**Kick-off: DIN rail solid state relay for heater panels**

Builders of oven and packaging-machine panels need a single-pole AC relay that switches heater zones every few seconds, day and night, without contacts that wear out.

**Electrical**
- Heaters on 230 to 480 V, 50/60 Hz. 30 A for a unit standing free, 15 A in a packed row, in still cabinet air of 40 °C.
- Control from 5 to 28 V DC, drawing 15 mA at most, with a lamp for "on".
- 4 kV test between mains, control and earth.
- The panel has a disconnector and a semiconductor fuse for each circuit.

**Fit**
- Level top-hat rail, 35 x 7.5 mm with lips 1 mm thick. Units sit side by side at 22.5 mm pitch.
- At most 110 mm high, release movement included, and 125 mm from the mounting panel to the front.
- At most 350 g, since long rails are shipped fully loaded.
- Goes on without tools; comes off with a screwdriver and less than 40 N.
- Stays on the rail with 40 N hanging on its wires.
- Each load connection takes two 6 mm² stranded wires, 3.1 mm across. Fitters' drivers are preset to 1.6 N m.
- The earth wire ends in a ring lug for M5.
- Finger-safe from the front, IP20.
- Some buyers will bolt the switching unit to their own cooled plates, which have two M4 holes 47.6 mm apart.

**Business**
- 50,000 a year, at a works cost of 14 euros or less.
- We make small switchgear. We have no clean room and no budget for one. Final assembly is one line, so parts must drop into place without hand fitting.

Please come back with a layout, the heat and clamp calculations, and a list of what needs testing.

## Design

**Thirty amps in a 22.5 mm slice**

Heat decides the layout. A silicon switch drops about 0.85 V plus 5 milliohm, copper included. At 30 A that is 0.85 V x 27 A mean + 0.005 x 30² = 27.5 W. I size the conductors for 35 A, where the loss is 33 W.

Neighbours touch both flanks, so the cooling surface must grow backwards or upwards. A sink stacked above the relay loses: the cover is 89 mm high, which leaves about 20 mm of the 110. I put the sink behind, 22.5 wide, 90 high and 70 deep, with two upright air channels of 7.5 x 55 mm.

Channels and flanks give about 0.034 m². I estimate 2.2 K/W, so the sink reaches 40 + 27.5 x 2.2 = 100 °C. A sink 50 mm deep has about two thirds of the surface and would reach nearly 130 °C, too hot for the optocouplers in front of it, which are limited to 100 °C.

The sink is aluminium 6063. In copper the same shape would weigh about 570 g, well over the limit for the whole relay.

**A switching unit that unbolts**

Soldering the chips straight onto the sink would save a joint. It would also mean heating the whole sink in the solder jig, and it would leave nothing for buyers with their own cooled plates. So the switching unit has its own copper base plate, 19.6 x 60 x 2.5 mm, with two M4 holes at 47.6. A 0.05 mm film of paste costs about 1 K at this loss.

**Two thyristors and a plain ceramic**

A triac would put all the heat through one chip. Two thyristors back to back take alternate half cycles, about 14 W each at 30 A. They block 1,200 V, against a 480 V supply's peak of 679 V. A 600 V supply peaks at 849 V, so I lay the relay out for 600 V.

They sit on alumina 0.63 mm thick, with 0.3 mm copper brazed to both faces. Aluminium nitride conducts better, but the alumina costs at most 0.33 K/W x 16.5 W = 5.4 K at 35 A. The cost target settles that for alumina.

Fine bonded wires want a clean room, so stamped copper straps and gate leads are soldered on in one jig. From the lands, the shortest way round the ceramic's edge to the earthed base plate is 1 + 0.63 + 0.3 = 1.9 mm. Silicone gel covers it.

**Control that works from 5 V**

A current regulator feeds two optocouplers, which fire the thyristors only near the mains zero. Their outputs are in series to share the voltage. From 4 to 32 V I expect 10 to 12 mA for them when cold, and 1.3 mA for the lamp. The board lies over the gel on ribs; in the model it is still bare, without these parts or the lamp. Its layout must keep input and mains copper 8 mm apart.

**Two 6 mm² wires beside one screw**

The poles are 10.4 mm apart and each load mouth is 9.4 wide. A plain M3.5 screw leaves (9.4 - 3.5) / 2 = 2.95 mm on each side, too little for a 3.1 mm wire. I waist the screw to 2.8 mm, which gives 3.3 mm.

At 1.6 N m the screw pulls about 1.6 / (0.2 x 0.0035) = 2,300 N, or 370 MPa in the waist. With the whole torque counted as twist too, the combined stress is about 740 MPa. Class 8.8 would yield at 640, so the screw is hardened to class 10.9, which yields at 900.

A saddle plate presses the wires onto the terminal and lifts with the screw. A collar in the cover keeps the screw captive. With the nut back on its ledges, the thread leaves it 0.2 mm before the head meets the collar, so the screw cannot jack the cover off.

The load terminals are copper 2 mm thick, 7.0 mm² at the narrowest.

**Holding on to the rail**

A moulded foot would carry the hook load on a sink at 100 °C and creep. I use hardened C45 sheet, 1.2 mm thick: a fixed hook over the upper lip and a sprung latch under the lower one.

With 40 N on the wires, about 96 mm in front of the rail and over a 34 mm lever, the hook takes 40 x 96 / 34 = 113 N. The load presses the lower end against the rail, so the latch does not carry it.

The latch moves 3 mm. Its spring has a rate of about 3.0 N/mm and pushes with 3.0 x (19 - 12.4) = 20 N when fully pulled. Wedges of 15 degrees in hook and latch draw the rail against the foot.

**How 50,000 a year shapes the pieces**

- Sink: one extruded section holds the channels, the foot's groove and a screw port. The port takes the earth screw at the top and the latch spring at the bottom. Sawing, anodising, then milling the seat and earth face, drilling and tapping remain; cut in that order, the earth path is bare metal.
- Terminals, straps, pins, clamp plates, foot and latch: progressive dies, each from one sheet thickness.
- Cover: flame-retardant glass-filled PBT, moulded, with snap barbs under open slots so that the tool can form them.
- Housing: glass-filled PPS, because the load terminals are soldered after it is in place.
- Screws and nuts: cold headed.
- Bought: thyristor chips, mounting and foot screws, set screw, spring washers and stop pin.

**Assembly, mostly from the front**

1. Braze the copper to the ceramic. Solder ceramic, chips, straps, gate leads and pins on the base plate.
2. Bond the housing to the plate on its two pegs, drop in the nuts, and solder the load terminals with a lower-melting solder.
3. Pour the gel. Fit the board and control terminals, solder and stake, then pot with clear epoxy.
4. Add the screws with their clamp plates, then snap on the cover with its lens.
5. Coat the latch's guide with PFPE grease, slide foot and latch into the sink, fix the foot with its two screws, fit spring and set screw, and spread the paste.
6. Bolt the unit to the sink through the cover's two wells, with a sleeve and a spring washer under each screw, and snap in the marker tag.

**Check against the brief**

- 30 A standing free: to be tested. I expect the sink near 100 °C, junctions near 115 °C (150 allowed) and couplers near 90 °C.
- 15 A in a packed row: to be tested; my estimate is 18 A.
- 480 V: to be tested. The chips block 1,200 V, but both gate leads pass about 0.6 mm from live copper under the gel; check that gap against the gel's strength first.
- 5 to 28 V at 15 mA or less: to be tested; about 13 mA expected.
- Lamp: to be tested; it has its own current sink.
- Switching every few seconds, day and night: not shown. Work out the solder's temperature swing and cycle life, then cycle samples.
- Semiconductor fuse: not chosen; its I²t must stay below the chips'.
- 4 kV: to be tested.
- Rail: met at nominal size; the foot's recess is 35.6 mm high for the 35 mm rail.
- Pitch 22.5: met at nominal size with no gap, so cover and sink may only be toleranced downwards.
- Height: met, 97 mm, and 100 with the latch pulled.
- Depth: met, 113.6 mm from panel to front.
- Mass: met, about 290 g.
- Fitting without tools: to be tested. The ramped latch should need 20 to 50 N.
- Release under 40 N: to be tested; the spring takes 20 N and friction adds to it.
- 40 N on the wires: to be tested. The hook load is small, but the clamps' grip needs a pull test.
- Two 6 mm² wires: met for their bare ends, with 3.3 mm lanes and 3.7 mm under the open clamp's edges. Missed for their insulation: the usual 0.8 mm makes each wire 4.7 mm thick, so two need 9.4 mm where the fins leave 9.15. Thinning the fins from 1.4 to 1.2 mm gives 9.45.
- 1.6 N m: met for the screw, by the stress above; the plastic pockets that keep the nuts from turning are to be tested.
- M5 earth lug: the thread fits, but the bare 10 mm face is sunk 0.3 mm. A wider lug, or its tongue, would rest on anodising, so the sink's whole top must be milled bare and level.
- IP20: to be tested; no opening to a live part is wider than 9.4 mm, too small for a 12 mm finger, but its tapered tip must not reach a raised screw head, 2.6 mm inside the collar.
- M4 holes at 47.6: met.
- No clean room: not shown. No wires are bonded, but bare chips are soldered and gelled; ask their maker how clean that work must be. Assembly without hand fitting: to be tested on first samples.
- 14 euros: not costed. Alumina, the single sink section and die-made metal parts serve it.

**Weak spots, some still open**

- At 35 A the couplers come to about 99 °C, 1 K below their limit. A heat run on first samples must confirm any rating above 30 A.
- The latch guide needs grease; dry, it can jam on the widest rail. Ordinary grease can dry out beside a sink at 100 °C, so the guide gets a heat-proof PFPE grease. Before release, the latch must still be tested on that rail after heat ageing; if it jams, its guide must be lengthened.
- A screw backed fully off must be pushed in to find its nut again.
- The relay leaks a little when off and is no isolator.

design.py (build123d, millimetres) builds the pieces and their assembly, and ends with product, the parts list, where each made piece names the folder of its shop programs. Its other words: bodies: what moves as one, the first standing still; joins: how the copies of a body hold; joints: a tree, each at 0 in the pose drawn; stops: copies that meet at the end of a range; followers: pushed along until they touch; springs: their two ends; order: each copy with the way it comes from, and how far; show: about six seconds of the product at work; stands: false if it is held, hung or bolted down; mounted: what a wall, door or bench holds; pushed: stays until it is moved on; in_place: wound, tied or threaded where it sits; yearly: how many are made in a year; spec: the ratings, loads, sizes and flows of such a product; tools: tool points with their payload; fills: oil, gas, sand, potting or vacuum in a vessel, not drawn. Part 1 of 2:

FILE: design.py
"""Slim DIN rail solid state relay: 48-600 V AC, 35 A, zero-voltage switching, 4-32 V DC input.

The fitter wires it behind a semiconductor fuse, and earths the sink with a lug under an M5 screw.
The relay's pieces have X across, Y up and Z forward from the base plate's underside.
The rail clip's pieces have Y up and Z rearward from the floor of the sink's groove.
"""
from functools import cache
from math import atan2, cos, degrees, dist, radians, sin, tan

from build123d import *


WIDTH, MOUNT_PITCH = 22.5, 47.6  # the standard solid state relay's two M4 fixing holes
DRAFT, WALL, CLEAR = 0.5, 1.2, 0.3
LEAN = tan(radians(DRAFT))
M3, M4, M5, M4_PITCH = 3, 4, 5, 0.7
M3_CLEAR, M4_CLEAR = 3.4, 4.5
CORNER_R = 0.5  # corners of stamped outlines
MOUNTS = [(0, -MOUNT_PITCH / 2), (0, MOUNT_PITCH / 2)]

# Heat sink: y runs rearward from the seat
SINK_H, SINK_D = 90, 70
WEB, CHANNEL_W, CHANNEL_FRONT, CHANNEL_REAR = 3, 7.5, 7, 62
GROOVE_W, GROOVE_FLOOR, GROOVE_GAP, LIP_GAP = 18.6, 67, 1.5, 16.4
PORT_Y, PORT_D, PORT_BOSS, PORT_NECK, PORT_MOUTH, PORT_FLARE = 62, 4.2, 8, 2.6, 6.2, 2.5
EARTH_D, EARTH_DEPTH = 10, 0.3
PORT_THREAD, MOUNT_THREAD, MOUNT_DRILLED = 10, 7, 8.1

# Rail clip for the IEC 60715 top hat 35 x 7.5
CLIP_T, CLIP_R, CLIP_W, EAR_W, CLIP_PLAY = 1.2, 1.8, 14.4, 18.2, 0.2
RAIL_EDGE, RAIL_T, RAIL_FLOOR, RECESS = 17.5, 1, 12, (-18, 17.6)
HOOK_TIP, HOOK_TOP, NOSE_TIP, RAMP_KNEE, RAMP_END, THROAT = 15.2, 17.4, -16.1, -17.4, -17.9, -17.6
WEDGE, RAMP = tan(radians(15)), tan(radians(20))  # hook and nose wedge the rail's lips onto the floor; the ramp leads the nose on
HOOK = [(y, RAIL_FLOOR + RAIL_T + (RAIL_EDGE - y) * WEDGE) for y in (HOOK_TIP, RECESS[1])]
NOSE_BITE = 0.23  # takes up the play of the latch's greased guide, and keeps it 0.3 off its stop on the rail
NOSE = [(y, RAIL_FLOOR + RAIL_T - NOSE_BITE + (RAIL_EDGE + y) * WEDGE) for y in (THROAT, NOSE_TIP)]
FOOT_ROOT, FOOT_EARS = (-13, 23), [(-21, -14.5), (24.5, 35)]
FOOT_SCREWS = [(-4.9, 30), (4.9, 30)]
FOOT_CHEEK = [(FOOT_ROOT[1], 0), (FOOT_ROOT[1], HOOK_TOP), (HOOK_TIP, HOOK_TOP), *HOOK,
              (RECESS[1], RAIL_FLOOR), (RECESS[0], RAIL_FLOOR), (RECESS[0], 13.8),
              (-27.5, 13.8), (-27.5, 6), (FOOT_ROOT[0], 6), (FOOT_ROOT[0], 0)]
LATCH_W, LATCH_TRAVEL = CLIP_W - 2 * (CLIP_T + CLIP_PLAY), 3
LATCH_ROOT, LATCH_EARS = (-34, -26), [(-42.5, -35.5)]
LATCH_CHEEK = [(LATCH_ROOT[1], 0), (LATCH_ROOT[1], 4), (THROAT, 4), *NOSE, (RAMP_KNEE, NOSE[1][1] + (NOSE_TIP - RAMP_KNEE) / RAMP),
               (RAMP_END, HOOK_TOP), (-25, HOOK_TOP), (LATCH_ROOT[0], 5), (LATCH_ROOT[0], 0)]
TAIL_W, TAIL_END, EYE_Y, EYE = 9, -51, -47.6, (5, 2.6)
FINGER_W, FINGER_Y, FINGER_REACH = 2.2, -23, 6.5
PIN_D, PIN_L, PIN_Y, PIN_Z = 2.5, 16, -23.7, 9.5
SET_SCREW_L = 6
SPRING_D, SPRING_WIRE, SPRING_COILS, SPRING_FREE = 3.9, 0.6, 12, 19
SPRING_SEAT = SET_SCREW_L - SINK_H / 2
SPRING_L = FINGER_Y - CLIP_T / 2 - SPRING_SEAT

# Cover
COVER_H, FRONT, END_WALL, EDGE_R, NOSE_R = 89.2, 27, 1.5, 0.8, 2
STEP_Y, STEP, SAG = 29.7, 1, 1
PANEL, PANEL_DEPTH = (13.2, 35.8), 1
PANEL_Z = FRONT - PANEL_DEPTH
WELL_D, WELL_OD, WELL_JOINT = 9.4, 11.3, 22
POLE_X, POLE_Y = 5.2, 37.8
POLES = [(x, y) for y in (-POLE_Y, POLE_Y) for x in (-POLE_X, POLE_X)]  # L1, T1, A1, A2
COLLAR_D, COLLAR_BORE, COLLAR_TOP = 8, 6.3, 26.3
SLOT, SLOT_X, SLOT_Y = (1.5, 5), 9.4, 33.1
CONTROL_MOUTH = (7, 4.7, 2.1)  # width, height, radius of its two arches
LOAD_MOUTH = (9.4, 3.8, 1.7)  # an arch before each lane
MOUTH_END = COVER_H / 2 - END_WALL - 0.6
SCOOP_R, SCOOP_DEPTH, SCOOP_START = 14, 0.6, 5.3
FIN_T, FIN = 1.4, [(43.6, 8), (44.6, 8), (46, 13), (46, 17), (45.5, 21), (43.6, 21)]
NICK, NICK_DEPTH, NICKS = (0.5, 3), 0.2, [(5, 7), (-10.8, 7)]
LENS_Y, LENS_D, LENS_DOME, LENS_RING = 6, 4.9, 0.6, (5.3, 1)
LENS_GRIP, LENS_HOLE, LENS_SHANK, LENS_BEAD, PIPE_D, PIPE_L = 3, 4.2, 4, (5, 0.5), 3, 9.3
TAG, TAG_Y = (10.5, 6, 1), -13.2
PRY_W, PRY_L, PRY_DEPTH = 4.6, 4, 0.9
TAG_SOCKET, TAG_LEG, TAG_BARB = (7, 3, 5), (0.7, 2.6), 0.45
BARB_Y, BARB_W, BARB_X, BARB_L, BARB_PLAY = 31.8, 2, 9.35, 5, 0.2
BARRIER_T, WIRE_STOP_Y, STOP_FOOT_W = 0.8, 32.1, 9.6

# Power stage
PASTE_T, PLATE_W, PLATE_L, PLATE_T = 0.05, 19.6, 60, 2.5
PEGS, PEG_HOLE, PEG_D, PEG_L = [(-6, -19), (6, 19)], 2.5, 2.35, 1.8  # they set the housing on the base plate
CERAMIC, FOIL_T, MARGIN, LAND_GAP, GATE_GAP = (16.8, 31, 0.63), 0.3, 1, 1.5, 0.5
BACKING = (CERAMIC[0] - 2 * MARGIN, CERAMIC[1] - 2 * MARGIN)
CHIP, CHIP_T, CHIP_SEAT, GATE_OFFSET = 8.9, 0.4, 9.4, 3.3
CHIP_X, LAND_W = (BACKING[0] - CHIP_SEAT) / 2, BACKING[0] - CHIP_SEAT - LAND_GAP
CHIPS = [(-CHIP_X, -1.1), (CHIP_X, 9.8)]
GATE_PAD = ((BACKING[0] - LAND_GAP) / 2 - LAND_W - GATE_GAP, 7.2)
GATE_PAD_X, GATE_PAD_Y = (GATE_PAD[0] + LAND_GAP) / 2, (GATE_PAD[1] - BACKING[1]) / 2
LAND_TOP = PLATE_T + 2 * FOIL_T + CERAMIC[2]
CHIP_TOP = LAND_TOP + CHIP_T
STRAP_W, STRAP_T, STRAP_R, STRAP_SHIFT = 5.5, 0.6, 0.5, 1
STRAP = [(y, z + STRAP_T / 2) for y, z in [(-6.4, 0), (0.3, 0), (1.3, 1), (3.1, 1), (4.1 + CHIP_T, -CHIP_T), (7.1, -CHIP_T)]]
LEAD_W, LEAD_T, LEAD_R, LEAD_FOOT, LEAD_RISES = 1, 0.3, 0.3, (-0.7, 0.9), (1.2, 2.3)
GATES = [(GATE_OFFSET - CHIP_X, CHIPS[0][1] - GATE_OFFSET), (CHIP_X - GATE_OFFSET, CHIPS[1][1] - GATE_OFFSET)]
LEAD_ENDS = [(side * GATE_PAD_X, -9.2) for side in (1, -1)]
GEL_TOP = 7.3

# Control board and its pins
BOARD_W, BOARD_Y, BOARD_T, BOARD_Z = 17, (-14.9, 21.5), 1, 8.2
WELL_CLEAR = WELL_OD + 0.6
GATE_HOLES, CATHODE_HOLES = [(2.8, -12.8), (-2.8, -12.8)], [(6.3, -7.8), (-6.3, -7.8)]
LEAD_HOLE, INPUT_HOLE, INPUT_X, INPUT_Y = 1.3, 2.4, 6.3, 18.6
BOARD_PIN_FOOT, BOARD_PIN_POINT = (3, 1.2), 0.3
BOARD_PIN = [(-1.95, LEAD_T / 2), (0, LEAD_T / 2), (0, BOARD_Z + BOARD_T + 1.2 - LAND_TOP)]

TERMINAL_FACE, PAD_W, PAD_L, TERMINAL_HOLE = 15.5, 8.8, 7.6, 3.8
ARM = (5.4, BARB_X - 0.2)  # between the wire stop's foot and the barb's way in
LOAD_T, LOAD_R, RISER_Y, TOE_Y = 2, 1.6, -16.2, -9.8
LOAD_TAIL, LOAD_TOE, JOG_Z = (4.6, 8.3), (3.7, 7.2), (8.5, 11)  # the risers leave the resin 9.2 apart; the toes lie within their lands
LOAD_PATH = [(-POLE_Y - PAD_L / 2, TERMINAL_FACE - LOAD_T / 2), (RISER_Y, TERMINAL_FACE - LOAD_T / 2),
             (RISER_Y, LAND_TOP + LOAD_T / 2), (TOE_Y, LAND_TOP + LOAD_T / 2)]
CONTROL_T, CONTROL_R, CONTROL_TAIL = 1.2, 1, (INPUT_X - 0.9, INPUT_X + 0.9)
CONTROL_PATH = [(LOAD_PATH[0][0], TERMINAL_FACE - CONTROL_T / 2), (-INPUT_Y, TERMINAL_FACE - CONTROL_T / 2),
                (-INPUT_Y, BOARD_Z - 0.7)]
NUT, NUT_T, NUT_R, NUT_POCKET, NUT_PLAY, NUT_LEDGE = 6, 4.5, 0.3, 6.3, 0.2, 1.1
CLAMP_T, CLAMP_R, CLAMP_HOLE, CLAMP_PLAY = 1, 0.8, 3.7, 0.15
SADDLE_X, SADDLE_L, SADDLE_ANGLE = 3.1, 1.25, radians(20)  # the clamp plate's turned-down edges keep the strands in
SADDLE = [(SADDLE_X, CLAMP_T / 2), (SADDLE_X + SADDLE_L * cos(SADDLE_ANGLE), CLAMP_T / 2 - SADDLE_L * sin(SADDLE_ANGLE))]
SADDLE_DROP = CLAMP_T / 2 * cos(SADDLE_ANGLE) - SADDLE[1][1]
LUG_W, LUG_GAP = 1, 3
SCREW_D, SCREW_PITCH, SCREW_L = 3.5, 0.6, 9
WAIST_D, NECK_L, BEAD_L, THREAD_START = 2.8, CLAMP_T + 2 * CLAMP_PLAY, 0.5, 4.9
SCREW_GROOVES = [(-THREAD_START, -NECK_L - BEAD_L), (-NECK_L, 0)]  # the waist, and the clamp plate's neck
HEAD_D, HEAD_RIM, HEAD_H, HEAD_LAND, HEAD_Z = 7.2, 1.5, 2.8, 0.6, 19.5
CROSS, CROSS_DEPTH, CONE_D, DRIVE_SLOT = (4.4, 1.1), 1.9, 3, (0.9, 1.3)
COLLAR_END = 22.4  # it keeps the screw captive, with the clamp 4 open
# Backed off, the nut settles on its ledges and the screw runs out of it short of the collar, so it cannot jack the cover off
NUT_REST = COLLAR_END - HEAD_RIM - SCREW_L - NUT_PLAY - NUT_T

# Housing
HOUSING_W, HOUSING_L, HOUSING_TOP = 19.8, 85.8, TERMINAL_FACE - LOAD_T
BATH_W, BATH_L, WINDOW_L = 17.2, 57, 33
FLOOR_TOP, LEDGE_Z, POCKET_FLOOR = PLATE_T + WALL, HOUSING_TOP - WALL, 6.1
BARB_Z, SLEEVE_D = LEDGE_Z - BARB_PLAY, 7
BLOCK_Y, BARRIER_DIP = 33.1, 5
STAKE_Y, POST, POST_LIP = 30, (1.7, 2), (1, 1)  # beside a load terminal's arm; the lip's reach and height
STUD_X, STUD_D, STUD_HOLE, STUD_HEAD = sum(ARM) / 2, 1.6, 1.75, (2.7, 0.7)  # through a control terminal's arm
RIB, RIB_Y = (2, 1), (-11, 14)
SEATS = [(0, TERMINAL_FACE - CONTROL_T), (180, HOUSING_TOP)]  # turn about Z, and the terminals' underside at that end


def plate(size, thickness, radius, holes=()):
    """A flat blank with round corners and clearance holes for M4."""
    with BuildPart() as part:
        with BuildSketch():
            RectangleRounded(*size, radius)
            if holes:
                with Locations(*holes):
                    Circle(M4_CLEAR / 2, mode=Mode.SUBTRACT)
        extrude(amount=thickness)
    return part.part


def bent_section(plane, path, thickness, radius):
    """The edge view of a strip that is bent along a centre line."""
    with BuildSketch(plane) as section:
        with BuildLine():
            FilletPolyline(*path, radius=radius + thickness / 2)
        trace(line_width=thickness)
    return section.sketch


def sink_section():
    """Two air channels, the clip's groove, and a screw port for the earth screw and the latch spring."""
    with BuildSketch() as section:
        Rectangle(WIDTH, SINK_D, align=(Align.CENTER, Align.MIN))
        with Locations((0, (CHANNEL_FRONT + CHANNEL_REAR) / 2)), GridLocations(WEB + CHANNEL_W, 0, 2, 1):
            SlotOverall(CHANNEL_REAR - CHANNEL_FRONT, CHANNEL_W, rotation=90, mode=Mode.SUBTRACT)
        with Locations((0, PORT_Y)):
            Circle(PORT_BOSS / 2)
            Circle(PORT_D / 2, mode=Mode.SUBTRACT)
        lip = GROOVE_FLOOR + GROOVE_GAP
        half = [(PORT_NECK / 2, PORT_Y), (PORT_NECK / 2, GROOVE_FLOOR - PORT_FLARE), (PORT_MOUTH / 2, GROOVE_FLOOR),
                (GROOVE_W / 2, GROOVE_FLOOR), (GROOVE_W / 2, lip), (LIP_GAP / 2, lip), (LIP_GAP / 2, SINK_D)]
        Polygon(*half, *[(-x, y) for x, y in reversed(half)], align=None, mode=Mode.SUBTRACT)
    return section.sketch


def make_heat_sink():
    with BuildPart() as sink:
        extrude(sink_section(), amount=SINK_H / 2, both=True)
        for end in (1, -1):
            with BuildSketch(Plane.XY.offset(end * SINK_H / 2)), Locations((0, PORT_Y)):
                Circle(M5 / 2)
            extrude(amount=-end * PORT_THREAD, mode=Mode.SUBTRACT)
        # Bare spot face for the fitter's M5 earth lug
        with BuildSketch(Plane.XY.offset(SINK_H / 2)), Locations((0, PORT_Y)):
            Circle(EARTH_D / 2)
        extrude(amount=-EARTH_DEPTH, mode=Mode.SUBTRACT)
        # Tapped holes for the relay and the rail foot
        with Locations(Plane.XZ), Locations(*MOUNTS):
            Hole(M4 / 2, MOUNT_THREAD)
            Hole((M4 - M4_PITCH) / 2, MOUNT_DRILLED)
        with BuildSketch(Plane.XZ.offset(-GROOVE_FLOOR)), Locations(*FOOT_SCREWS):
            Circle(M3 / 2)
        extrude(amount=GROOVE_FLOOR - CHANNEL_REAR + CHANNEL_W / 2, mode=Mode.SUBTRACT)
    return sink.part


def cheek(outline, travel=0):
    """A side of the foot or the latch, with the stop pin's hole or slot."""
    with BuildSketch() as side:
        Polygon(*outline, align=None)
        at_lip = lambda v: RAIL_FLOOR <= round(v.Y, 2) <= RAIL_FLOOR + RAIL_T
        fillet([v for v in side.vertices() if v.Y > 0 and not at_lip(v)], CORNER_R)
        with Locations((PIN_Y + travel / 2, PIN_Z)):
            if travel:
                SlotOverall(travel + PIN_D, PIN_D + CLIP_PLAY, mode=Mode.SUBTRACT)
            else:
                Circle(PIN_D / 2, mode=Mode.SUBTRACT)
    return side.sketch


def channel(width, side):
    """A strip bent to a U, with both sides cut to an outline."""
    x = (width - CLIP_T) / 2
    with BuildPart() as part:
        path = [(-x, HOOK_TOP), (-x, CLIP_T / 2), (x, CLIP_T / 2), (x, HOOK_TOP)]
        extrude(bent_section(Plane.XZ, path, CLIP_T, CLIP_R), amount=SINK_H / 2, both=True)
        extrude(Plane.YZ * side, amount=width, both=True, mode=Mode.INTERSECT)
    return part.part


def clip_back(width, span, ears):
    """The flat of a U between its bends, with ears that run under the sink's lips."""
    with BuildSketch() as back:
        with Locations((0, sum(span) / 2)):
            Rectangle(width - 2 * (CLIP_T + CLIP_R), span[1] - span[0])
        for low, high in ears:
            with Locations((0, (low + high) / 2)):
                RectangleRounded(EAR_W, high - low, 1)
    return back.sketch


def foot_back():
    with BuildSketch() as back:
        add(clip_back(CLIP_W, (FOOT_EARS[0][0], FOOT_EARS[1][1]), FOOT_EARS))
        with Locations(*FOOT_SCREWS):
            Circle(M3_CLEAR / 2, mode=Mode.SUBTRACT)
    return back.sketch


def make_rail_foot():
    with BuildPart() as foot:
        extrude(foot_back(), amount=CLIP_T)
        add(channel(CLIP_W, cheek(FOOT_CHEEK)))
    return foot.part


FINGER_PATH = [(LATCH_ROOT[1], CLIP_T / 2), (FINGER_Y, CLIP_T / 2), (FINGER_Y, -FINGER_REACH)]


def latch_back():
    with BuildSketch() as back:
        add(clip_back(LATCH_W, (LATCH_EARS[0][0], LATCH_ROOT[1]), LATCH_EARS))
        with Locations((0, TAIL_END)):
            RectangleRounded(TAIL_W, LATCH_EARS[0][1] - TAIL_END, 2.5, align=(Align.CENTER, Align.MIN))
        with Locations((0, EYE_Y)):  # for a screwdriver
            SlotOverall(*EYE, mode=Mode.SUBTRACT)
    return back.sketch


def make_rail_latch():
    with BuildPart() as latch:
        extrude(latch_back(), amount=CLIP_T)
        add(channel(LATCH_W, cheek(LATCH_CHEEK, LATCH_TRAVEL)))
        # The finger reaches into the sink's port and stands on the spring
        extrude(bent_section(Plane.YZ, FINGER_PATH, CLIP_T, CLIP_R), amount=FINGER_W / 2, both=True)
    return latch.part


def tube(outside, bore, length):
    with BuildPart() as part:
        with BuildSketch():
            Circle(outside / 2)
            Circle(bore / 2, mode=Mode.SUBTRACT)
        extrude(amount=length)
    return part.part


def make_latch_spring():
    """It presses with 11 N at rest, 12 N on the rail and 20 N with the latch pulled."""
    return tube(SPRING_D, SPRING_D - 2 * SPRING_WIRE, SPRING_L)


def drafted_sides(width):
    """A block whose sides lean in as the cover's do."""
    with BuildPart() as part:
        with BuildSketch():
            Rectangle(width, 2 * COVER_H)
        extrude(amount=FRONT, taper=DRAFT)
    return part.part


@cache
def cover_body(wall=0, end_wall=0):
    """The cover's outside or, with walls, the room in it."""
    half, face = COVER_H / 2 - end_wall, FRONT - STEP - wall
    nose = (half - (face - SAG) * LEAN, face - SAG)
    edge_r = EDGE_R / 2 if wall else EDGE_R
    with BuildPart() as body:
        with BuildSketch(Plane.YZ) as side:
            with BuildLine():
                Polyline((0, 0), (half, 0), nose)
                TangentArc((STEP_Y, face), nose, tangent=(1, 0))
                Line((STEP_Y, face), (0, face))
                mirror(about=Plane.YZ)
            make_face()
            fillet(side.vertices().group_by(Axis.Y)[1], NOSE_R - wall)
        extrude(amount=WIDTH, both=True)
        add(drafted_sides(WIDTH - 2 * wall), mode=Mode.INTERSECT)
        flanks = body.faces().sort_by(Axis.X)
        fillet([e for e in flanks[0].edges() + flanks[-1].edges() if e.center().Z > 1], edge_r)
        # Raised middle, and the panel in it
        with BuildSketch(Plane.XZ) as middle:
            Trapezoid(WIDTH - 2 * wall, FRONT - wall, 90 - DRAFT, align=(Align.CENTER, Align.MIN))
            fillet(middle.vertices().group_by(Axis.Y)[-1], edge_r)
        extrude(amount=STEP_Y - wall, both=True)
        with BuildSketch(Plane.XY.offset(FRONT - wall)):
            Rectangle(PANEL[0] + 2 * wall, PANEL[1] + 2 * wall)
        extrude(amount=-PANEL_DEPTH, taper=25, mode=Mode.SUBTRACT)
        # Ramp for prying out the tag
        with BuildSketch(Plane.YZ), Locations((TAG_Y + TAG[1] / 2, PANEL_Z - wall)):
            Polygon((-0.3 - wall, 0), (-0.2 - wall, -PRY_DEPTH), (0, -PRY_DEPTH), (PRY_L, 0), align=None)
        extrude(amount=PRY_W / 2 + wall, both=True, mode=Mode.SUBTRACT)
    return body.part


def cover_fins():
    """Three fins at one end part the wires from each other and from the neighbours."""
    with BuildPart() as fins:
        outer = WIDTH / 2 - FIN_T
        with BuildSketch(*[Plane.YZ.offset(x) for x in (-WIDTH / 2, -FIN_T / 2, outer)]) as fin:
            Polygon(*FIN, align=None)
            fillet(fin.vertices().group_by(Axis.X)[-1], 4)
            fillet(fin.vertices().group_by(Axis.Y)[-1].sort_by(Axis.X)[-1], 0.6)
        extrude(amount=FIN_T)
        add(drafted_sides(WIDTH), mode=Mode.INTERSECT)
        flanks = [f for f in fins.faces() if abs(f.normal_at().X) > 0.9]
        fillet([e for f in flanks for e in f.edges() if e.center().Y > FIN[0][0] + 0.1 and e.center().Z > FIN[0][1] + 0.1], 0.4)
    return fins.part


def cover_openings():
    """All that is open toward the front: wells, screwdriver bores, slots over the barbs, the seats of lens and tag."""
    with BuildPart() as openings:
        with BuildSketch(Plane.XY.offset(FRONT)), Locations(*MOUNTS):
            Circle(WELL_D / 2)
        extrude(amount=WELL_JOINT - FRONT, taper=DRAFT)
        with BuildSketch(Plane.XY.offset(FRONT)), Locations(*POLES):
            Circle(COLLAR_BORE / 2)
        extrude(amount=COLLAR_END - FRONT, taper=DRAFT)
        with BuildSketch(Plane.XY.offset(FRONT)), GridLocations(2 * SLOT_X, 2 * SLOT_Y, 2, 2):
            Rectangle(*SLOT)
        extrude(amount=BARB_Z - FRONT, taper=DRAFT)
        with BuildSketch(Plane.XY.offset(PANEL_Z)), Locations((0, TAG_Y)):
            Rectangle(*TAG_SOCKET[:2])
        extrude(amount=-TAG_SOCKET[2], taper=DRAFT)
        for diameter, depth in (LENS_RING, (LENS_HOLE, LENS_GRIP)):
            with BuildSketch(Plane.XY.offset(PANEL_Z)), Locations((0, LENS_Y)):
                Circle(diameter / 2)
            extrude(amount=-depth)
    return openings.part


def make_cover():
    outside, room = cover_body(), cover_body(WALL, END_WALL)
    with BuildPart() as inner:
        with BuildSketch(Plane.XY.offset(WELL_JOINT)), Locations(*MOUNTS):
            Circle(WELL_OD / 2)
        with BuildSketch(Plane.XY.offset(PANEL_Z - LENS_GRIP)), Locations((0, LENS_Y)):
            Circle(LENS_D / 2 + WALL)
        with BuildSketch(Plane.XY.offset(PANEL_Z - TAG_SOCKET[2])), Locations((0, TAG_Y)):
            Rectangle(TAG_SOCKET[0] + 2, TAG_SOCKET[1] + 2)
        with BuildSketch(Plane.XY.offset(COLLAR_END)), Locations(*POLES):
            Circle(COLLAR_D / 2)
        extrude(amount=FRONT, taper=-DRAFT)
        # A tie for the collars, the wire stop, and the barrier between the poles. The stop stands free of the side walls, which
        # spring over the housing; its foot and the barrier dip into the housing as a T, for over 9 of creepage from pole to pole
        for turn, seat in SEATS:
            end, dip = Plane.XY.rotated((0, 0, turn)), seat - BARRIER_DIP
            for z, y, size in ((COLLAR_END, POLE_Y, (WIDTH, 2.5)),
                               (TERMINAL_FACE + CLEAR, WIRE_STOP_Y, (2 * SLOT_X, WALL)),
                               (dip, WIRE_STOP_Y, (STOP_FOOT_W, WALL)),
                               (dip, COVER_H / 2, (BARRIER_T, COVER_H - 2 * WIRE_STOP_Y))):
                with BuildSketch(end.offset(z)), Locations((0, y)):
                    Rectangle(*size)
                extrude(amount=FRONT, taper=-DRAFT)
        add(room, mode=Mode.INTERSECT)
    with BuildPart() as cover:
        add(outside)
        with BuildSketch(Plane.XY.offset(COLLAR_TOP)), Locations(*POLES):
            Circle(COLLAR_D / 2)
        extrude(amount=-WALL, taper=-5)
        fillet(cover.edges().filter_by(GeomType.CIRCLE).filter_by_position(Axis.Z, COLLAR_TOP - 0.01, COLLAR_TOP + 0.01), 0.3)
        add(room, mode=Mode.SUBTRACT)
        add(inner.part)
        fins = cover_fins()
        for turn, (width, height, arch) in ((0, CONTROL_MOUTH), (180, LOAD_MOUTH)):
            # A scoop behind each wire mouth, the fins, and the mouths with an arch for each of two wires
            with BuildSketch(Plane.XY.rotated((0, 0, turn)).offset(SCOOP_START)):
                with Locations((0, COVER_H / 2 - SCOOP_DEPTH + SCOOP_R)), GridLocations(2 * POLE_X, 0, 2, 1):
                    Circle(SCOOP_R)
            extrude(amount=TERMINAL_FACE - SCOOP_START, mode=Mode.SUBTRACT)
            add(fins, rotation=(0, 0, turn))
            with BuildSketch(Plane.XZ.rotated((0, 0, turn)).offset(-MOUTH_END)):
                with Locations((-POLE_X, TERMINAL_FACE), (POLE_X, TERMINAL_FACE)):
                    Rectangle(width, height - arch, align=(Align.CENTER, Align.MIN))
                    with Locations((0, height - arch)), GridLocations(width - 2 * arch, 0, 2, 1):
                        Circle(arch)
            extrude(amount=-3 * END_WALL, mode=Mode.SUBTRACT)
            # Barbs under the slots catch below the housing's deck
            with BuildSketch(*[Plane.XZ.rotated((0, 0, turn)).offset(y) for y in (-BARB_Y, BARB_Y)]):
                root = WIDTH / 2 - WALL
                Polygon((root, BARB_Z - BARB_L), (root, BARB_Z), (BARB_X, BARB_Z), (BARB_X, BARB_Z - 0.8), align=None)
            extrude(amount=BARB_W / 2, both=True)
        add(cover_openings(), mode=Mode.SUBTRACT)
        fillet(cover.edges().filter_by(GeomType.CIRCLE).group_by(Axis.Z)[-1], 0.3)
        with BuildSketch(Plane.YZ.offset(-WIDTH / 2)), Locations(*NICKS):
            Rectangle(*NICK)
        extrude(amount=NICK_DEPTH, mode=Mode.SUBTRACT)
    return cover.part


def make_lens(staked=True):
    """A domed head on a light pipe. It goes in from the front, and its shank's end is heat-staked to a bead."""
    head, shank, pipe, under = LENS_D / 2, LENS_SHANK / 2, PIPE_D / 2, LENS_GRIP - LENS_RING[1]
    bead, end = LENS_BEAD[0] / 2, -LENS_BEAD[1]
    foot = [(bead, end), (bead, 0), (shank, 0)]
    if not staked:
        end *= (bead ** 2 - pipe ** 2) / (shank ** 2 - pipe ** 2)
        foot = [(shank, end)]
    with BuildPart() as lens:
        with BuildSketch(Plane.XZ):
            with BuildLine():
                Polyline((0, LENS_GRIP + LENS_DOME), (0, -PIPE_L), (pipe - 0.1, -PIPE_L), (pipe, end), *foot,
                         (shank, under), (head, under), (head, LENS_GRIP))
                TangentArc((0, LENS_GRIP + LENS_DOME), (head, LENS_GRIP), tangent=(1, 0))
            make_face()
        revolve(axis=Axis.Z)
    return lens.part


def make_marker_tag():
    x, depth = TAG_SOCKET[0] / 2 - 0.05, TAG_SOCKET[2]
    with BuildPart() as tag:
        with BuildSketch(Plane.XZ):  # snap legs, ramped both ways
            Polygon((x, 0), (x - TAG_LEG[0], 0), (x - TAG_LEG[0], -depth - 2), (x - 0.1, -depth - 2),
                    (x + TAG_BARB, -depth - 0.9), (x + TAG_BARB, -depth - TAG_BARB), (x, -depth), align=None)
            mirror(about=Plane.YZ)
        extrude(amount=TAG_LEG[1] / 2, both=True)
        Box(*TAG, align=(Align.CENTER, Align.CENTER, Align.MIN))
    return tag.part


def housing_bath():
    """The room for gel and resin, above the housing's floor."""
    with BuildPart() as bath:
        with BuildSketch(Plane.XY.offset(FLOOR_TOP)):
            RectangleRounded(BATH_W, BATH_L, 1)
        extrude(amount=HOUSING_TOP - FLOOR_TOP, taper=-DRAFT)
    return bath.part


def housing_underside():
    """All that is open toward the sink: the base plate's seat round its pegs, the substrate's window, the hollows at the ends."""
    with BuildPart() as under:
        for turn, _ in SEATS:
            end, start = Plane.XY.rotated((0, 0, turn)), BATH_L / 2 + WALL
            for near, side, far, height in ((0, BATH_W / 2, HOUSING_L / 2 - WALL, POCKET_FLOOR - WALL),
                                            (STOP_FOOT_W / 2 + CLEAR + WALL, WIDTH / 2, BLOCK_Y, LEDGE_Z)):
                with BuildSketch(end):
                    with Locations((near, start)):
                        Rectangle(side - near, far - start, align=Align.MIN)
                    mirror(about=Plane.YZ)
                extrude(amount=height, dir=(0, 0, 1), taper=DRAFT)
        fillet([e for e in under.edges().filter_by(Axis.X) if abs(e.center().Y) > POLE_Y and e.center().Z > 1], WALL / 2)
        with BuildSketch():
            Rectangle(WIDTH, PLATE_L + 2 * CLEAR)
        extrude(amount=PLATE_T)
        with BuildSketch(Plane.XY.offset(PLATE_T)), Locations(*PEGS):
            Circle(PEG_D / 2)
        extrude(amount=-PEG_L, taper=2, mode=Mode.SUBTRACT)
        with BuildSketch(Plane.XY.offset(PLATE_T)):
            Rectangle(BATH_W, WINDOW_L)
            with Locations(*MOUNTS):
                Circle((SLEEVE_D + CLEAR) / 2)
        extrude(amount=WALL)
    return under.part


def housing_stakes(staked):
    """Posts and studs hold the terminals down close behind their screws, once they are heat-staked to lips and heads."""
    (wide, long), (reach, high), (head_d, head_h), edge = POST, POST_LIP, STUD_HEAD, ARM[0] - 0.1
    post_top = TERMINAL_FACE + high * (1 if staked else 1 + reach / wide)
    stud_top = TERMINAL_FACE + head_h * (1 if staked else (head_d / STUD_D) ** 2)
    studs = [(-STUD_X, STAKE_Y), (STUD_X, STAKE_Y)]
    with BuildPart() as stakes:
        with BuildSketch(Plane.XY.offset(post_top)), Locations((0, -STAKE_Y)), GridLocations(2 * edge - wide, 0, 2, 1):
            Rectangle(wide, long)
        extrude(amount=HOUSING_TOP - post_top, taper=-DRAFT)
        for diameter, top in ((STUD_D, stud_top), (STUD_D + 0.8, SEATS[0][1])):
            with BuildSketch(Plane.XY.offset(HOUSING_TOP)), Locations(*studs):
                Circle(diameter / 2)
            extrude(amount=top - HOUSING_TOP)
        if staked:
            with BuildSketch(Plane.XY.offset(TERMINAL_FACE)), Locations((0, -STAKE_Y)), GridLocations(2 * edge, 0, 2, 1):
                Rectangle(2 * reach, long)
            extrude(amount=high)
            with BuildSketch(Plane.XY.offset(TERMINAL_FACE)), Locations(*studs):
                Circle(head_d / 2)
            extrude(amount=head_h)
    return stakes.part


@cache
def make_housing(staked=True):
    with BuildPart() as housing:
        with BuildSketch():
            RectangleRounded(HOUSING_W, HOUSING_L, 1)
        extrude(amount=SEATS[0][1], taper=DRAFT)
        with Locations((0, BLOCK_Y, HOUSING_TOP)):
            Box(WIDTH, HOUSING_L, LOAD_T, align=(Align.CENTER, Align.MAX, Align.MIN), mode=Mode.SUBTRACT)
        add(housing_bath(), mode=Mode.SUBTRACT)
        # Wells keep the earthed mounting screws from the live parts
        with BuildSketch(Plane.XY.offset(WELL_JOINT)), Locations(*MOUNTS):
            Circle(WELL_OD / 2)
        extrude(amount=FLOOR_TOP - WELL_JOINT, taper=-DRAFT)
        with BuildSketch(Plane.XY.offset(FLOOR_TOP)), Locations(*MOUNTS):
            Circle(WELL_D / 2 - 0.1)
        extrude(amount=WELL_JOINT, taper=-DRAFT, mode=Mode.SUBTRACT)
        # Ribs carry the board
        with BuildSketch(Plane.XY.offset(BOARD_Z)), Locations(*[(0, y) for y in RIB_Y]), GridLocations(BATH_W, 0, 2, 1):
            Rectangle(*RIB)
        extrude(amount=FLOOR_TOP - BOARD_Z, taper=-DRAFT)
        add(housing_stakes(staked))
        for turn, seat in SEATS:
            # Nut pockets; the screws' tips go on between two ledges that carry the nut
            end = Plane.XY.rotated((0, 0, turn)).offset(seat)
            with BuildSketch(end), Locations(*POLES[2:]):
                Rectangle(NUT_POCKET, NUT_POCKET)
            extrude(amount=NUT_REST - seat, taper=DRAFT, mode=Mode.SUBTRACT)
            with BuildSketch(end):
                with Locations(*POLES[2:]):
                    Rectangle(NUT_POCKET, NUT_POCKET - 2 * NUT_LEDGE)
                with Locations((0, WIRE_STOP_Y)):  # the groove for the cover's barrier and wire stop
                    Rectangle(BARRIER_T + 2 * CLEAR, HOUSING_L / 2, align=(Align.CENTER, Align.MIN))
                    Rectangle(STOP_FOOT_W + 2 * CLEAR, WALL + 2 * CLEAR)
            extrude(amount=POCKET_FLOOR - seat, taper=DRAFT, mode=Mode.SUBTRACT)
        add(housing_underside(), mode=Mode.SUBTRACT)
    return housing.part


def make_thermal_paste():
    """The film that the mounting screws leave under the base plate."""
    return plate((PLATE_W, PLATE_L), PASTE_T, 1.5, MOUNTS)


def make_base_plate():
    with BuildPart() as base:
        add(plate((PLATE_W, PLATE_L), PLATE_T, 1.5, MOUNTS))
        with Locations(*PEGS):
            Hole(PEG_HOLE / 2)
    return base.part


def make_substrate():
    return plate(CERAMIC[:2], CERAMIC[2], CORNER_R)


def make_copper_backing():
    return plate(BACKING, FOIL_T, CORNER_R)


def copper_land(chip):
    """A strip along one edge of the substrate, and the chip's seat."""
    side = 1 if chip[0] > 0 else -1
    with BuildPart() as land:
        with BuildSketch() as outline:
            with Locations((side * (BACKING[0] - LAND_W) / 2, 0)):
                Rectangle(LAND_W, BACKING[1])
            with Locations(chip):
                Rectangle(CHIP_SEAT, CHIP_SEAT)
            fillet(outline.vertices(), CORNER_R)
        extrude(amount=FOIL_T)
    return land.part


def make_copper_land_l1():
    return copper_land(CHIPS[0])


def make_copper_land_t1():
    return copper_land(CHIPS[1])


def make_gate_pad():
    return plate(GATE_PAD, FOIL_T, CORNER_R)


def make_thyristor():
    """Anode below, cathode on top, gate in one corner."""
    return plate((CHIP, CHIP), CHIP_T, 0.1)


def bent_strip(path, width, thickness, radius):
    """A strip along Y, bent up and down."""
    with BuildPart() as strip:
        extrude(bent_section(Plane.YZ, path, thickness, radius), amount=width / 2, both=True)
    return strip.part


def make_bridge_strap():
    return bent_strip(STRAP, STRAP_W, STRAP_T, STRAP_R)


def terminal_plan(side, tail, shoulder, end, stud):
    """A terminal from the front: the pad, an arm round the screw well as far as the shoulder, and a tail."""
    inner, outer, start, well = POLE_X - PAD_W / 2, POLE_X + PAD_W / 2, LOAD_PATH[0][0], -MOUNT_PITCH / 2
    with BuildSketch() as plan:
        Polygon((inner, start), (outer, start), (outer, start + PAD_L), (ARM[1], -BLOCK_Y), (ARM[1], -STAKE_Y), (outer, -BATH_L / 2),
                (outer, shoulder - 1.5), (tail[1], shoulder), (tail[1], end), (tail[0], end), (tail[0], well),
                (ARM[0], well - 1), (ARM[0], start + PAD_L), (inner, start + PAD_L), align=None)
        with Locations(MOUNTS[0]):
            Circle(WELL_CLEAR / 2, mode=Mode.SUBTRACT)
        fillet([v for v in plan.vertices() if v.Y < start + PAD_L + CLEAR], 0.8)
        with Locations(POLES[1]):
            Circle(TERMINAL_HOLE / 2, mode=Mode.SUBTRACT)
        if stud:
            with Locations((STUD_X, -STAKE_Y)):
                Circle(STUD_HOLE / 2, mode=Mode.SUBTRACT)
    return plan.sketch if side > 0 else plan.sketch.mirror(Plane.YZ)


def terminal(side, path, thickness, radius, tail, toe=None):
    plan = terminal_plan(side, tail, path[1][0] - radius - thickness / 2, 0, stud=not toe)
    with BuildPart() as part:
        extrude(Pos(Z=JOG_Z[0] if toe else 0) * plan, amount=FRONT, dir=(0, 0, 1))
        if toe:
            with Locations((side * sum(toe) / 2, 0)):
                Box(toe[1] - toe[0], BATH_L, JOG_Z[1], align=(Align.CENTER, Align.CENTER, Align.MIN))
        add(bent_strip(path, WIDTH, thickness, radius), mode=Mode.INTERSECT)
    return part.part


LOAD = (LOAD_PATH, LOAD_T, LOAD_R, LOAD_TAIL, LOAD_TOE)
CONTROL = (CONTROL_PATH, CONTROL_T, CONTROL_R, CONTROL_TAIL)


def make_terminal_l1():
    return terminal(-1, *LOAD)


def make_terminal_t1():
    return terminal(1, *LOAD)


def make_terminal_a1():
    return terminal(1, *CONTROL)


def make_terminal_a2():
    return terminal(-1, *CONTROL)


def gate_path(chip):
    """A bridge on two flat feet, from the chip's gate to its pad on the substrate."""
    run, rise, (toe, heel) = dist(GATES[chip], LEAD_ENDS[chip]), LEAD_RISES[chip], LEAD_FOOT
    underside = [(toe, 0), (heel, 0), (heel, rise), (run - heel, rise), (run - heel, -CHIP_T), (run - toe, -CHIP_T)]
    return [(y, z + LEAD_T / 2) for y, z in underside]


def make_short_gate_lead():
    return bent_strip(gate_path(0), LEAD_W, LEAD_T, LEAD_R)


def make_long_gate_lead():
    return bent_strip(gate_path(1), LEAD_W, LEAD_T, LEAD_R)


def make_board_pin():
    """It stands on a wide foot on the substrate; its point finds the hole in the board."""
    with BuildPart() as pin:
        add(bent_strip(BOARD_PIN, LEAD_W, LEAD_T, LEAD_R))
        with Locations((0, BOARD_PIN[0][0])):
            Box(*BOARD_PIN_FOOT, LEAD_T, align=(Align.CENTER, Align.MIN, Align.MIN))
        chamfer(pin.edges().filter_by(Axis.Y).group_by(Axis.Z)[-1], BOARD_PIN_POINT)
    return pin.part


BACKING_AT, SUBSTRATE_AT, LANDS_AT = Pos(Z=PLATE_T), Pos(Z=PLATE_T + FOIL_T), Pos(Z=LAND_TOP - FOIL_T)
GATE_PADS_AT = [LANDS_AT * Pos(x, GATE_PAD_Y) for x, _ in LEAD_ENDS]
CHIPS_AT = [Pos(x, y, LAND_TOP) for x, y in CHIPS]
STRAPS_AT = [Pos(0, y + STRAP_SHIFT, CHIP_TOP) * Rot(Z=turn) for (_, y), turn in zip(CHIPS, (-90, 90))]
GATE_LEADS_AT = [Pos(*a, CHIP_TOP) * Rot(Z=degrees(atan2(a[0] - b[0], b[1] - a[1]))) for a, b in zip(GATES, LEAD_ENDS)]
BOARD_PINS_AT = [Pos(x, y, LAND_TOP) * Rot(Z=-90 if x > 0 else 90) for x, y in GATE_HOLES + CATHODE_HOLES]


def make_gel():
    """Poured over the power stage, to a level under the board."""
    wetted = [([Pos()], make_housing()), ([BACKING_AT], make_copper_backing()), ([SUBSTRATE_AT], make_substrate()),
              ([LANDS_AT], make_copper_land_l1()), ([LANDS_AT], make_copper_land_t1()), (GATE_PADS_AT, make_gate_pad()),
              (CHIPS_AT, make_thyristor()), (STRAPS_AT, make_bridge_strap()), (BOARD_PINS_AT, make_board_pin()),
              (GATE_LEADS_AT[:1], make_short_gate_lead()), (GATE_LEADS_AT[1:], make_long_gate_lead()),
              ([Pos()], make_terminal_l1()), ([Pos()], make_terminal_t1())]
    with BuildPart() as gel:
        add(housing_bath())
        split(bisect_by=Plane.XY.offset(GEL_TOP), keep=Keep.BOTTOM)
        with BuildSketch(Plane.XY.offset(PLATE_T)):
            Rectangle(BATH_W, WINDOW_L)
        extrude(amount=WALL)
        for places, piece in wetted:
            with Locations(*places):
                add(piece, mode=Mode.SUBTRACT)
    return gel.solids().sort_by(SortBy.VOLUME)[-1]  # the screw wells stay dry


def board_outline():
    with BuildSketch() as outline:
        with Locations((0, sum(BOARD_Y) / 2)):
            RectangleRounded(BOARD_W, BOARD_Y[1] - BOARD_Y[0], CORNER_R)
        with Locations(MOUNTS[1]):
            Circle(WELL_CLEAR / 2, mode=Mode.SUBTRACT)
    return outline.sketch


def make_control_board():
    with BuildPart() as board:
        extrude(board_outline(), amount=BOARD_T)
        with Locations(*GATE_HOLES, *CATHODE_HOLES):
            Hole(LEAD_HOLE / 2)
        with Locations((-INPUT_X, INPUT_Y), (INPUT_X, INPUT_Y)):
            Hole(INPUT_HOLE / 2)
    return board.part


def make_clamp_plate(staked=True):
    """A saddle. Two lugs are staked into the screw's neck, so that the plate lifts with the screw."""
    path = [(-x, z) for x, z in reversed(SADDLE)] + SADDLE
    with BuildPart() as clamp:
        extrude(bent_section(Plane.XZ, path, CLAMP_T, CLAMP_R), amount=PAD_L / 2, both=True)
        Hole(CLAMP_HOLE / 2)
        if staked:
            with BuildSketch(), GridLocations(0, LUG_GAP + LUG_W, 1, 2):
                Rectangle(LUG_W, LUG_W)
            extrude(amount=CLAMP_T)
    return clamp.part


def screw_section(shank):
    """Half of a terminal screw: a domed head with a land that meets the collar, on a shank that is given from its tip up."""
    floor = HEAD_H - CROSS_DEPTH
    with BuildSketch() as section:
        with BuildLine():
            Polyline((CONE_D / 2, HEAD_H), (CROSS[1] / 2 - 0.1, floor), (0, floor), (0, -SCREW_L), *shank,
                     (HEAD_D / 2, 0), (HEAD_D / 2, HEAD_RIM), (HEAD_D / 2 - HEAD_LAND, HEAD_RIM))
            RadiusArc((CONE_D / 2, HEAD_H), (HEAD_D / 2 - HEAD_LAND, HEAD_RIM), 2.5)
        make_face()
    return section.sketch


def cross_recess(length, width):
    with BuildSketch() as cross:
        Rectangle(length, width)
        Rectangle(width, length)
    return cross.sketch


def make_terminal_screw():
    with BuildPart() as screw:
        r = SCREW_D / 2
        with BuildSketch(Plane.XZ):
            add(screw_section([(r - 0.3, -SCREW_L), (r, 0.3 - SCREW_L), (r, 0)]))
            for low, high in SCREW_GROOVES:
                with Locations((WAIST_D / 2, low)):
                    Rectangle(r, high - low, align=Align.MIN, mode=Mode.SUBTRACT)
        revolve(axis=Axis.Z)
        # The cross has upright walls
        extrude(Pos(Z=HEAD_H) * cross_recess(*CROSS), amount=-CROSS_DEPTH, mode=Mode.SUBTRACT)
        with BuildSketch(Plane.XY.offset(HEAD_H)):
            Rectangle(2 * HEAD_D, DRIVE_SLOT[0])
        extrude(amount=-DRIVE_SLOT[1], mode=Mode.SUBTRACT)
    return screw.part


def pan_screw(thread, length, head_d, head_h):
    """ISO 7045."""
    with BuildPart() as screw:
        Cylinder(head_d / 2, head_h, align=(Align.CENTER, Align.CENTER, Align.MIN))
        fillet(screw.edges().sort_by(Axis.Z)[-1], head_h / 2)
        Cylinder(thread / 2, length, align=(Align.CENTER, Align.CENTER, Align.MAX))
        extrude(Pos(Z=head_h) * cross_recess(thread, thread / 4), amount=-head_h / 2, mode=Mode.SUBTRACT)
    return screw.part


def make_mounting_screw():
    return pan_screw(M4, 10, 8, 3.1)


def make_foot_screw():
    return pan_screw(M3, 6, 5.6, 2.4)


WASHER_T, WASHER_BORE = 0.5, 4.3


def make_spring_washer():
    # A wave washer, as it lies squeezed flat
    return tube(9, WASHER_BORE, WASHER_T)


def make_screw_sleeve():
    """It takes the mounting screw's force past the housing's floor to the base plate."""
    return tube(SLEEVE_D, WASHER_BORE, WALL)


def make_stop_pin():
    return tube(PIN_D, PIN_D - 1, PIN_L)  # as sprung into its holes, without its slit


def make_set_screw():
    """It shuts the port's lower end and seats the latch spring."""
    with BuildPart() as screw:
        Cylinder(M5 / 2, SET_SCREW_L, align=(Align.CENTER, Align.CENTER, Align.MAX))
        with BuildSketch():
            RegularPolygon(1.25, 6, major_radius=False)
        extrude(amount=-2, mode=Mode.SUBTRACT)
    return screw.part


def make_square_nut():
    with BuildPart() as nut:
        with BuildSketch():
            RectangleRounded(NUT, NUT, NUT_R)
        extrude(amount=-NUT_T)
        Hole(SCREW_D / 2)
    return nut.part

MID = -TAIL_END  # height of the rail's centre line
SINK = Pos(Z=MID)
RELAY = Pos(0, -PASTE_T, MID) * Rot(X=90)
CLIP = Pos(0, GROOVE_FLOOR, MID) * Rot(Z=180) * Rot(X=90)

if __name__ == "__main__":
    gate_pad, chip, strap, board_pin = make_gate_pad(), make_thyristor(), make_bridge_strap(), make_board_pin()
    nut, clamp_plate, terminal_screw = make_square_nut(), make_clamp_plate(), make_terminal_screw()
    sleeve, washer, mounting_screw, foot_screw = make_screw_sleeve(), make_spring_washer(), make_mounting_screw(), make_foot_screw()
    assembly = Compound(children=[
        SINK * make_heat_sink(),  # Heat sink-1
        CLIP * make_rail_foot(),  # Rail foot-1
        CLIP * make_rail_latch(),  # Rail latch-1
        CLIP * Pos(-PIN_L / 2, PIN_Y, PIN_Z) * Rot(Y=90) * make_stop_pin(),  # Stop pin-1
        *[CLIP * Pos(*at, CLIP_T) * foot_screw for at in FOOT_SCREWS],  # Foot screw
        SINK * Pos(0, PORT_Y, SPRING_SEAT) * make_latch_spring(),  # Latch spring-1
        SINK * Pos(0, PORT_Y, -SINK_H / 2) * Rot(X=180) * make_set_screw(),  # Set screw-1
        RELAY * Pos(Z=-PASTE_T) * make_thermal_paste(),  # Thermal paste-1
        RELAY * make_base_plate(),  # Base plate-1
        RELAY * BACKING_AT * make_copper_backing(),  # Copper backing-1
        RELAY * SUBSTRATE_AT * make_substrate(),  # Substrate-1
        RELAY * LANDS_AT * make_copper_land_l1(),  # Copper land L1-1
        RELAY * LANDS_AT * make_copper_land_t1(),  # Copper land T1-1
        *[RELAY * at * gate_pad for at in GATE_PADS_AT],  # Gate pad
        *[RELAY * at * chip for at in CHIPS_AT],  # Thyristor
        *[RELAY * at * strap for at in STRAPS_AT],  # Bridge strap
        RELAY * GATE_LEADS_AT[0] * make_short_gate_lead(),  # Short gate lead-1
        RELAY * GATE_LEADS_AT[1] * make_long_gate_lead(),  # Long gate lead-1
        *[RELAY * at * board_pin for at in BOARD_PINS_AT],  # Board pin
        RELAY * make_housing(),  # Housing-1
        *[RELAY * Pos(x, y, SEATS[y < 0][1]) * nut for x, y in POLES],  # Square nut
        RELAY * make_terminal_l1(),  # Terminal L1-1
        RELAY * make_terminal_t1(),  # Terminal T1-1
        RELAY * make_gel(),  # Gel-1
        RELAY * Pos(Z=BOARD_Z) * make_control_board(),  # Control board-1
        RELAY * Rot(Z=180) * make_terminal_a1(),  # Terminal A1-1
        RELAY * Rot(Z=180) * make_terminal_a2(),  # Terminal A2-1
        *[RELAY * Pos(*at, HEAD_Z - CLAMP_PLAY - CLAMP_T) * clamp_plate for at in POLES],  # Clamp plate
        *[RELAY * Pos(*at, HEAD_Z) * Rot(Z=90) * terminal_screw for at in POLES],  # Terminal screw
        RELAY * make_cover(),  # Cover-1
        RELAY * Pos(0, LENS_Y, PANEL_Z - LENS_GRIP) * make_lens(),  # Lens-1
        RELAY * Pos(0, TAG_Y, PANEL_Z) * make_marker_tag(),  # Marker tag-1
        *[RELAY * Pos(*at, PLATE_T) * sleeve for at in MOUNTS],  # Screw sleeve
        *[RELAY * Pos(*at, FLOOR_TOP) * washer for at in MOUNTS],  # Spring washer
        *[RELAY * Pos(*at, FLOOR_TOP + WASHER_T) * mounting_screw for at in MOUNTS],  # Mounting screw
    ])


def made(name, material, finish, **more):
    return {name: {"folder": name.lower().replace(" ", "_"), "material": material, "finish": finish, **more}}


def copies(name, count):
    return [f"{name}-{n + 1}" for n in range(count)]


def put(*names, way=(0, -1, 0), travel=30):
    return {"put": list(names), "from": list(way), "travel": travel}


REAR, BELOW = (0, 1, 0), (0, 0, -1)
TERMINALS = list(enumerate(("L1", "T1", "A1", "A2"), 1))
OPEN, SHUT = HEAD_Z + HEAD_RIM - COLLAR_END, HEAD_Z - CLAMP_T - SADDLE_DROP - TERMINAL_FACE  # a terminal screw's travel
TURN = 360 / SCREW_PITCH
LEADS, LANDS = ["Short gate lead-1", "Long gate lead-1"], ["Copper land L1-1", "Copper land T1-1"]
FOILS = [*LANDS, *copies("Gate pad", 2)]

product = {
    "name": "DIN rail solid state relay",
    "yearly": 50000,
    "pieces": {
        **made("Heat sink", "aluminium 6063-T6", "#484746 anodised"),
        **made("Rail foot", "steel C45", "zinc steel"),
        **made("Rail latch", "steel C45", "zinc steel"),
        **made("Latch spring", "spring steel", "blackened steel"),
        **made("Thermal paste", "silicone gel", "white"),  # a ceramic-filled silicone paste of 2.5 W/mK
        **made("Base plate", "copper ETP", "nickel"),
        **made("Copper backing", "copper OFHC", "copper"),
        **made("Substrate", "ceramic Al2O3", "white ceramic"),
        **made("Copper land L1", "copper OFHC", "copper"),
        **made("Copper land T1", "copper OFHC", "copper"),
        **made("Gate pad", "copper OFHC", "copper"),
        **made("Bridge strap", "copper ETP", "tin"),
        **made("Short gate lead", "copper ETP", "tin"),
        **made("Long gate lead", "copper ETP", "tin"),
        **made("Board pin", "brass C260", "tin"),
        **made("Housing", "PPS-GF40", "black plastic", set=True),  # it bears the soldering of the load terminals
        **made("Terminal L1", "copper ETP", "tin"),
        **made("Terminal T1", "copper ETP", "tin"),
        **made("Terminal A1", "brass C260", "tin"),
        **made("Terminal A2", "brass C260", "tin"),
        **made("Gel", "silicone gel", "clear"),
        **made("Control board", "FR4", "black"),
        **made("Clamp plate", "mild steel S235", "#74726c nickel", set=True),
        **made("Terminal screw", "bolt steel 23MnB4", "#74726c nickel",
               threads=[{"male": True, "d": SCREW_D, "pitch": SCREW_PITCH, "from": [0, 0, -THREAD_START], "to": [0, 0, -SCREW_L]}]),
        **made("Square nut", "cold-heading steel C10C", "nickel",
               threads=[{"male": False, "d": SCREW_D, "pitch": SCREW_PITCH, "from": [0, 0, 0], "to": [0, 0, -NUT_T]}]),
        **made("Screw sleeve", "steel DC01", "zinc steel"),
        **made("Cover", "PBT-GF30 V0", "#353c43 plastic"),
        **made("Lens", "PC", "clear", set=True),
        **made("Marker tag", "PA6", "white plastic"),
        "Thyristor": {"bought": "thyristor chip 1200 V 90 A rms 16 W, threshold 0.85 V, slope 4.5 milliohm, junction 150 C, 8.9 square, corner gate",
                      "material": "silicon", "finish": "dark grey", "grams": 0.07},
        "Stop pin": {"bought": "spring pin ISO 8752 2.5x16", "material": "spring steel", "finish": "blackened steel", "grams": 0.4},
        "Mounting screw": {"bought": "ISO7045 M4x10", "finish": "blackened steel"},
        "Spring washer": {"bought": "DIN137 M4", "finish": "blackened steel"},
        "Foot screw": {"bought": "ISO7045 M3x6"},
        "Set screw": {"bought": "ISO4026 M5x6"},
    },
    "bodies": {
        "frame": ["Heat sink-1"],  # with the nuts, which are shut in between their ledges and the terminals
        "latch": ["Rail latch-1"],
        **{f"screw {pole}": [f"Terminal screw-{n}"] for n, pole in TERMINALS},
        **{f"clamp {pole}": [f"Clamp plate-{n}"] for n, pole in TERMINALS},
    },
    "joins": [
        *[[foil, "Substrate-1", "braze"] for foil in ("Copper backing-1", *FOILS)],  # active filler
        # Substrate, chips, straps, leads and pins are soldered in one jig, with a solder that melts above that of the terminals
        ["Copper backing-1", "Base plate-1", "solder"],
        *[[*pair, "solder"] for (n, pole), lead, anode, cathode in zip(TERMINALS, LEADS, LANDS, reversed(LANDS)) for pair in (
            (f"Thyristor-{n}", anode),
            (f"Bridge strap-{n}", f"Thyristor-{n}"),
            (f"Bridge strap-{n}", cathode),
            (lead, f"Thyristor-{n}"),
            (lead, f"Gate pad-{n}"),
            (f"Board pin-{n}", f"Gate pad-{n}"),
            (f"Board pin-{n + 2}", cathode),
            (f"Terminal {pole}-1", anode))],
        *[[pin, "Control board-1", "solder"] for pin in (*copies("Board pin", 4), "Terminal A1-1", "Terminal A2-1")],
        *[["Housing-1", f"Terminal {pole}-1", "stake"] for _, pole in TERMINALS],
        ["Housing-1", "Base plate-1", "glue"],  # silicone, which seals the bath; the spring washers trap the floor
        ["Gel-1", "Housing-1", "glue"],
        ["Thermal paste-1", "Heat sink-1", "glue"],
        ["Cover-1", "Housing-1", "snap"],
        ["Marker tag-1", "Cover-1", "snap"],
        ["Lens-1", "Cover-1", "stake"],
        ["Stop pin-1", "Rail foot-1", "press"],
        *[[screw, "Heat sink-1", "glue"] for screw in ("Set screw-1", *copies("Foot screw", 2))],  # thread locker
    ],
    "joints": [
        {"name": "latch", "type": "slide", "on": "frame", "moves": "latch", "at": [0, GROOVE_FLOOR + CLIP_T / 2, MID + LATCH_ROOT[0]],
         "axis": BELOW, "range": [0, LATCH_TRAVEL]},
        *[{"name": f"screw {pole}", "type": "screw", "on": "frame", "moves": f"screw {pole}", "at": [x, -HOUSING_TOP, MID + y],
           "axis": REAR, "pitch": SCREW_PITCH, "range": [OPEN * TURN, SHUT * TURN]} for (_, pole), (x, y) in zip(TERMINALS, POLES)],
        *[{"name": f"clamp {pole}", "type": "slide", "on": "frame", "moves": f"clamp {pole}", "at": [x, -HEAD_Z, MID + y],
           "axis": REAR, "range": [OPEN - CLAMP_PLAY, SHUT - CLAMP_PLAY]} for (_, pole), (x, y) in zip(TERMINALS, POLES)],
    ],
    "followers": [{"joint": f"clamp {pole}", "between": [f"Clamp plate-{n}", f"Terminal screw-{n}"], "pushed": True}
                  for n, pole in TERMINALS],
    "stops": [
        *[{"joint": "latch", "at": at, "between": ["Rail latch-1", "Stop pin-1"]} for at in (0, LATCH_TRAVEL)],
        *[{"joint": f"screw {pole}", "at": OPEN * TURN, "between": [f"Terminal screw-{n}", "Cover-1"]} for n, pole in TERMINALS],
        *[{"joint": f"screw {pole}", "at": SHUT * TURN, "between": [f"Clamp plate-{n}", f"Terminal {pole}-1"]} for n, pole in TERMINALS],
    ],
    "springs": [{"copy": "Latch spring-1", "from": ["frame", [0, PORT_Y, MID + SPRING_SEAT]],
                 "to": ["latch", [0, PORT_Y, MID + SPRING_SEAT + SPRING_L]]}],
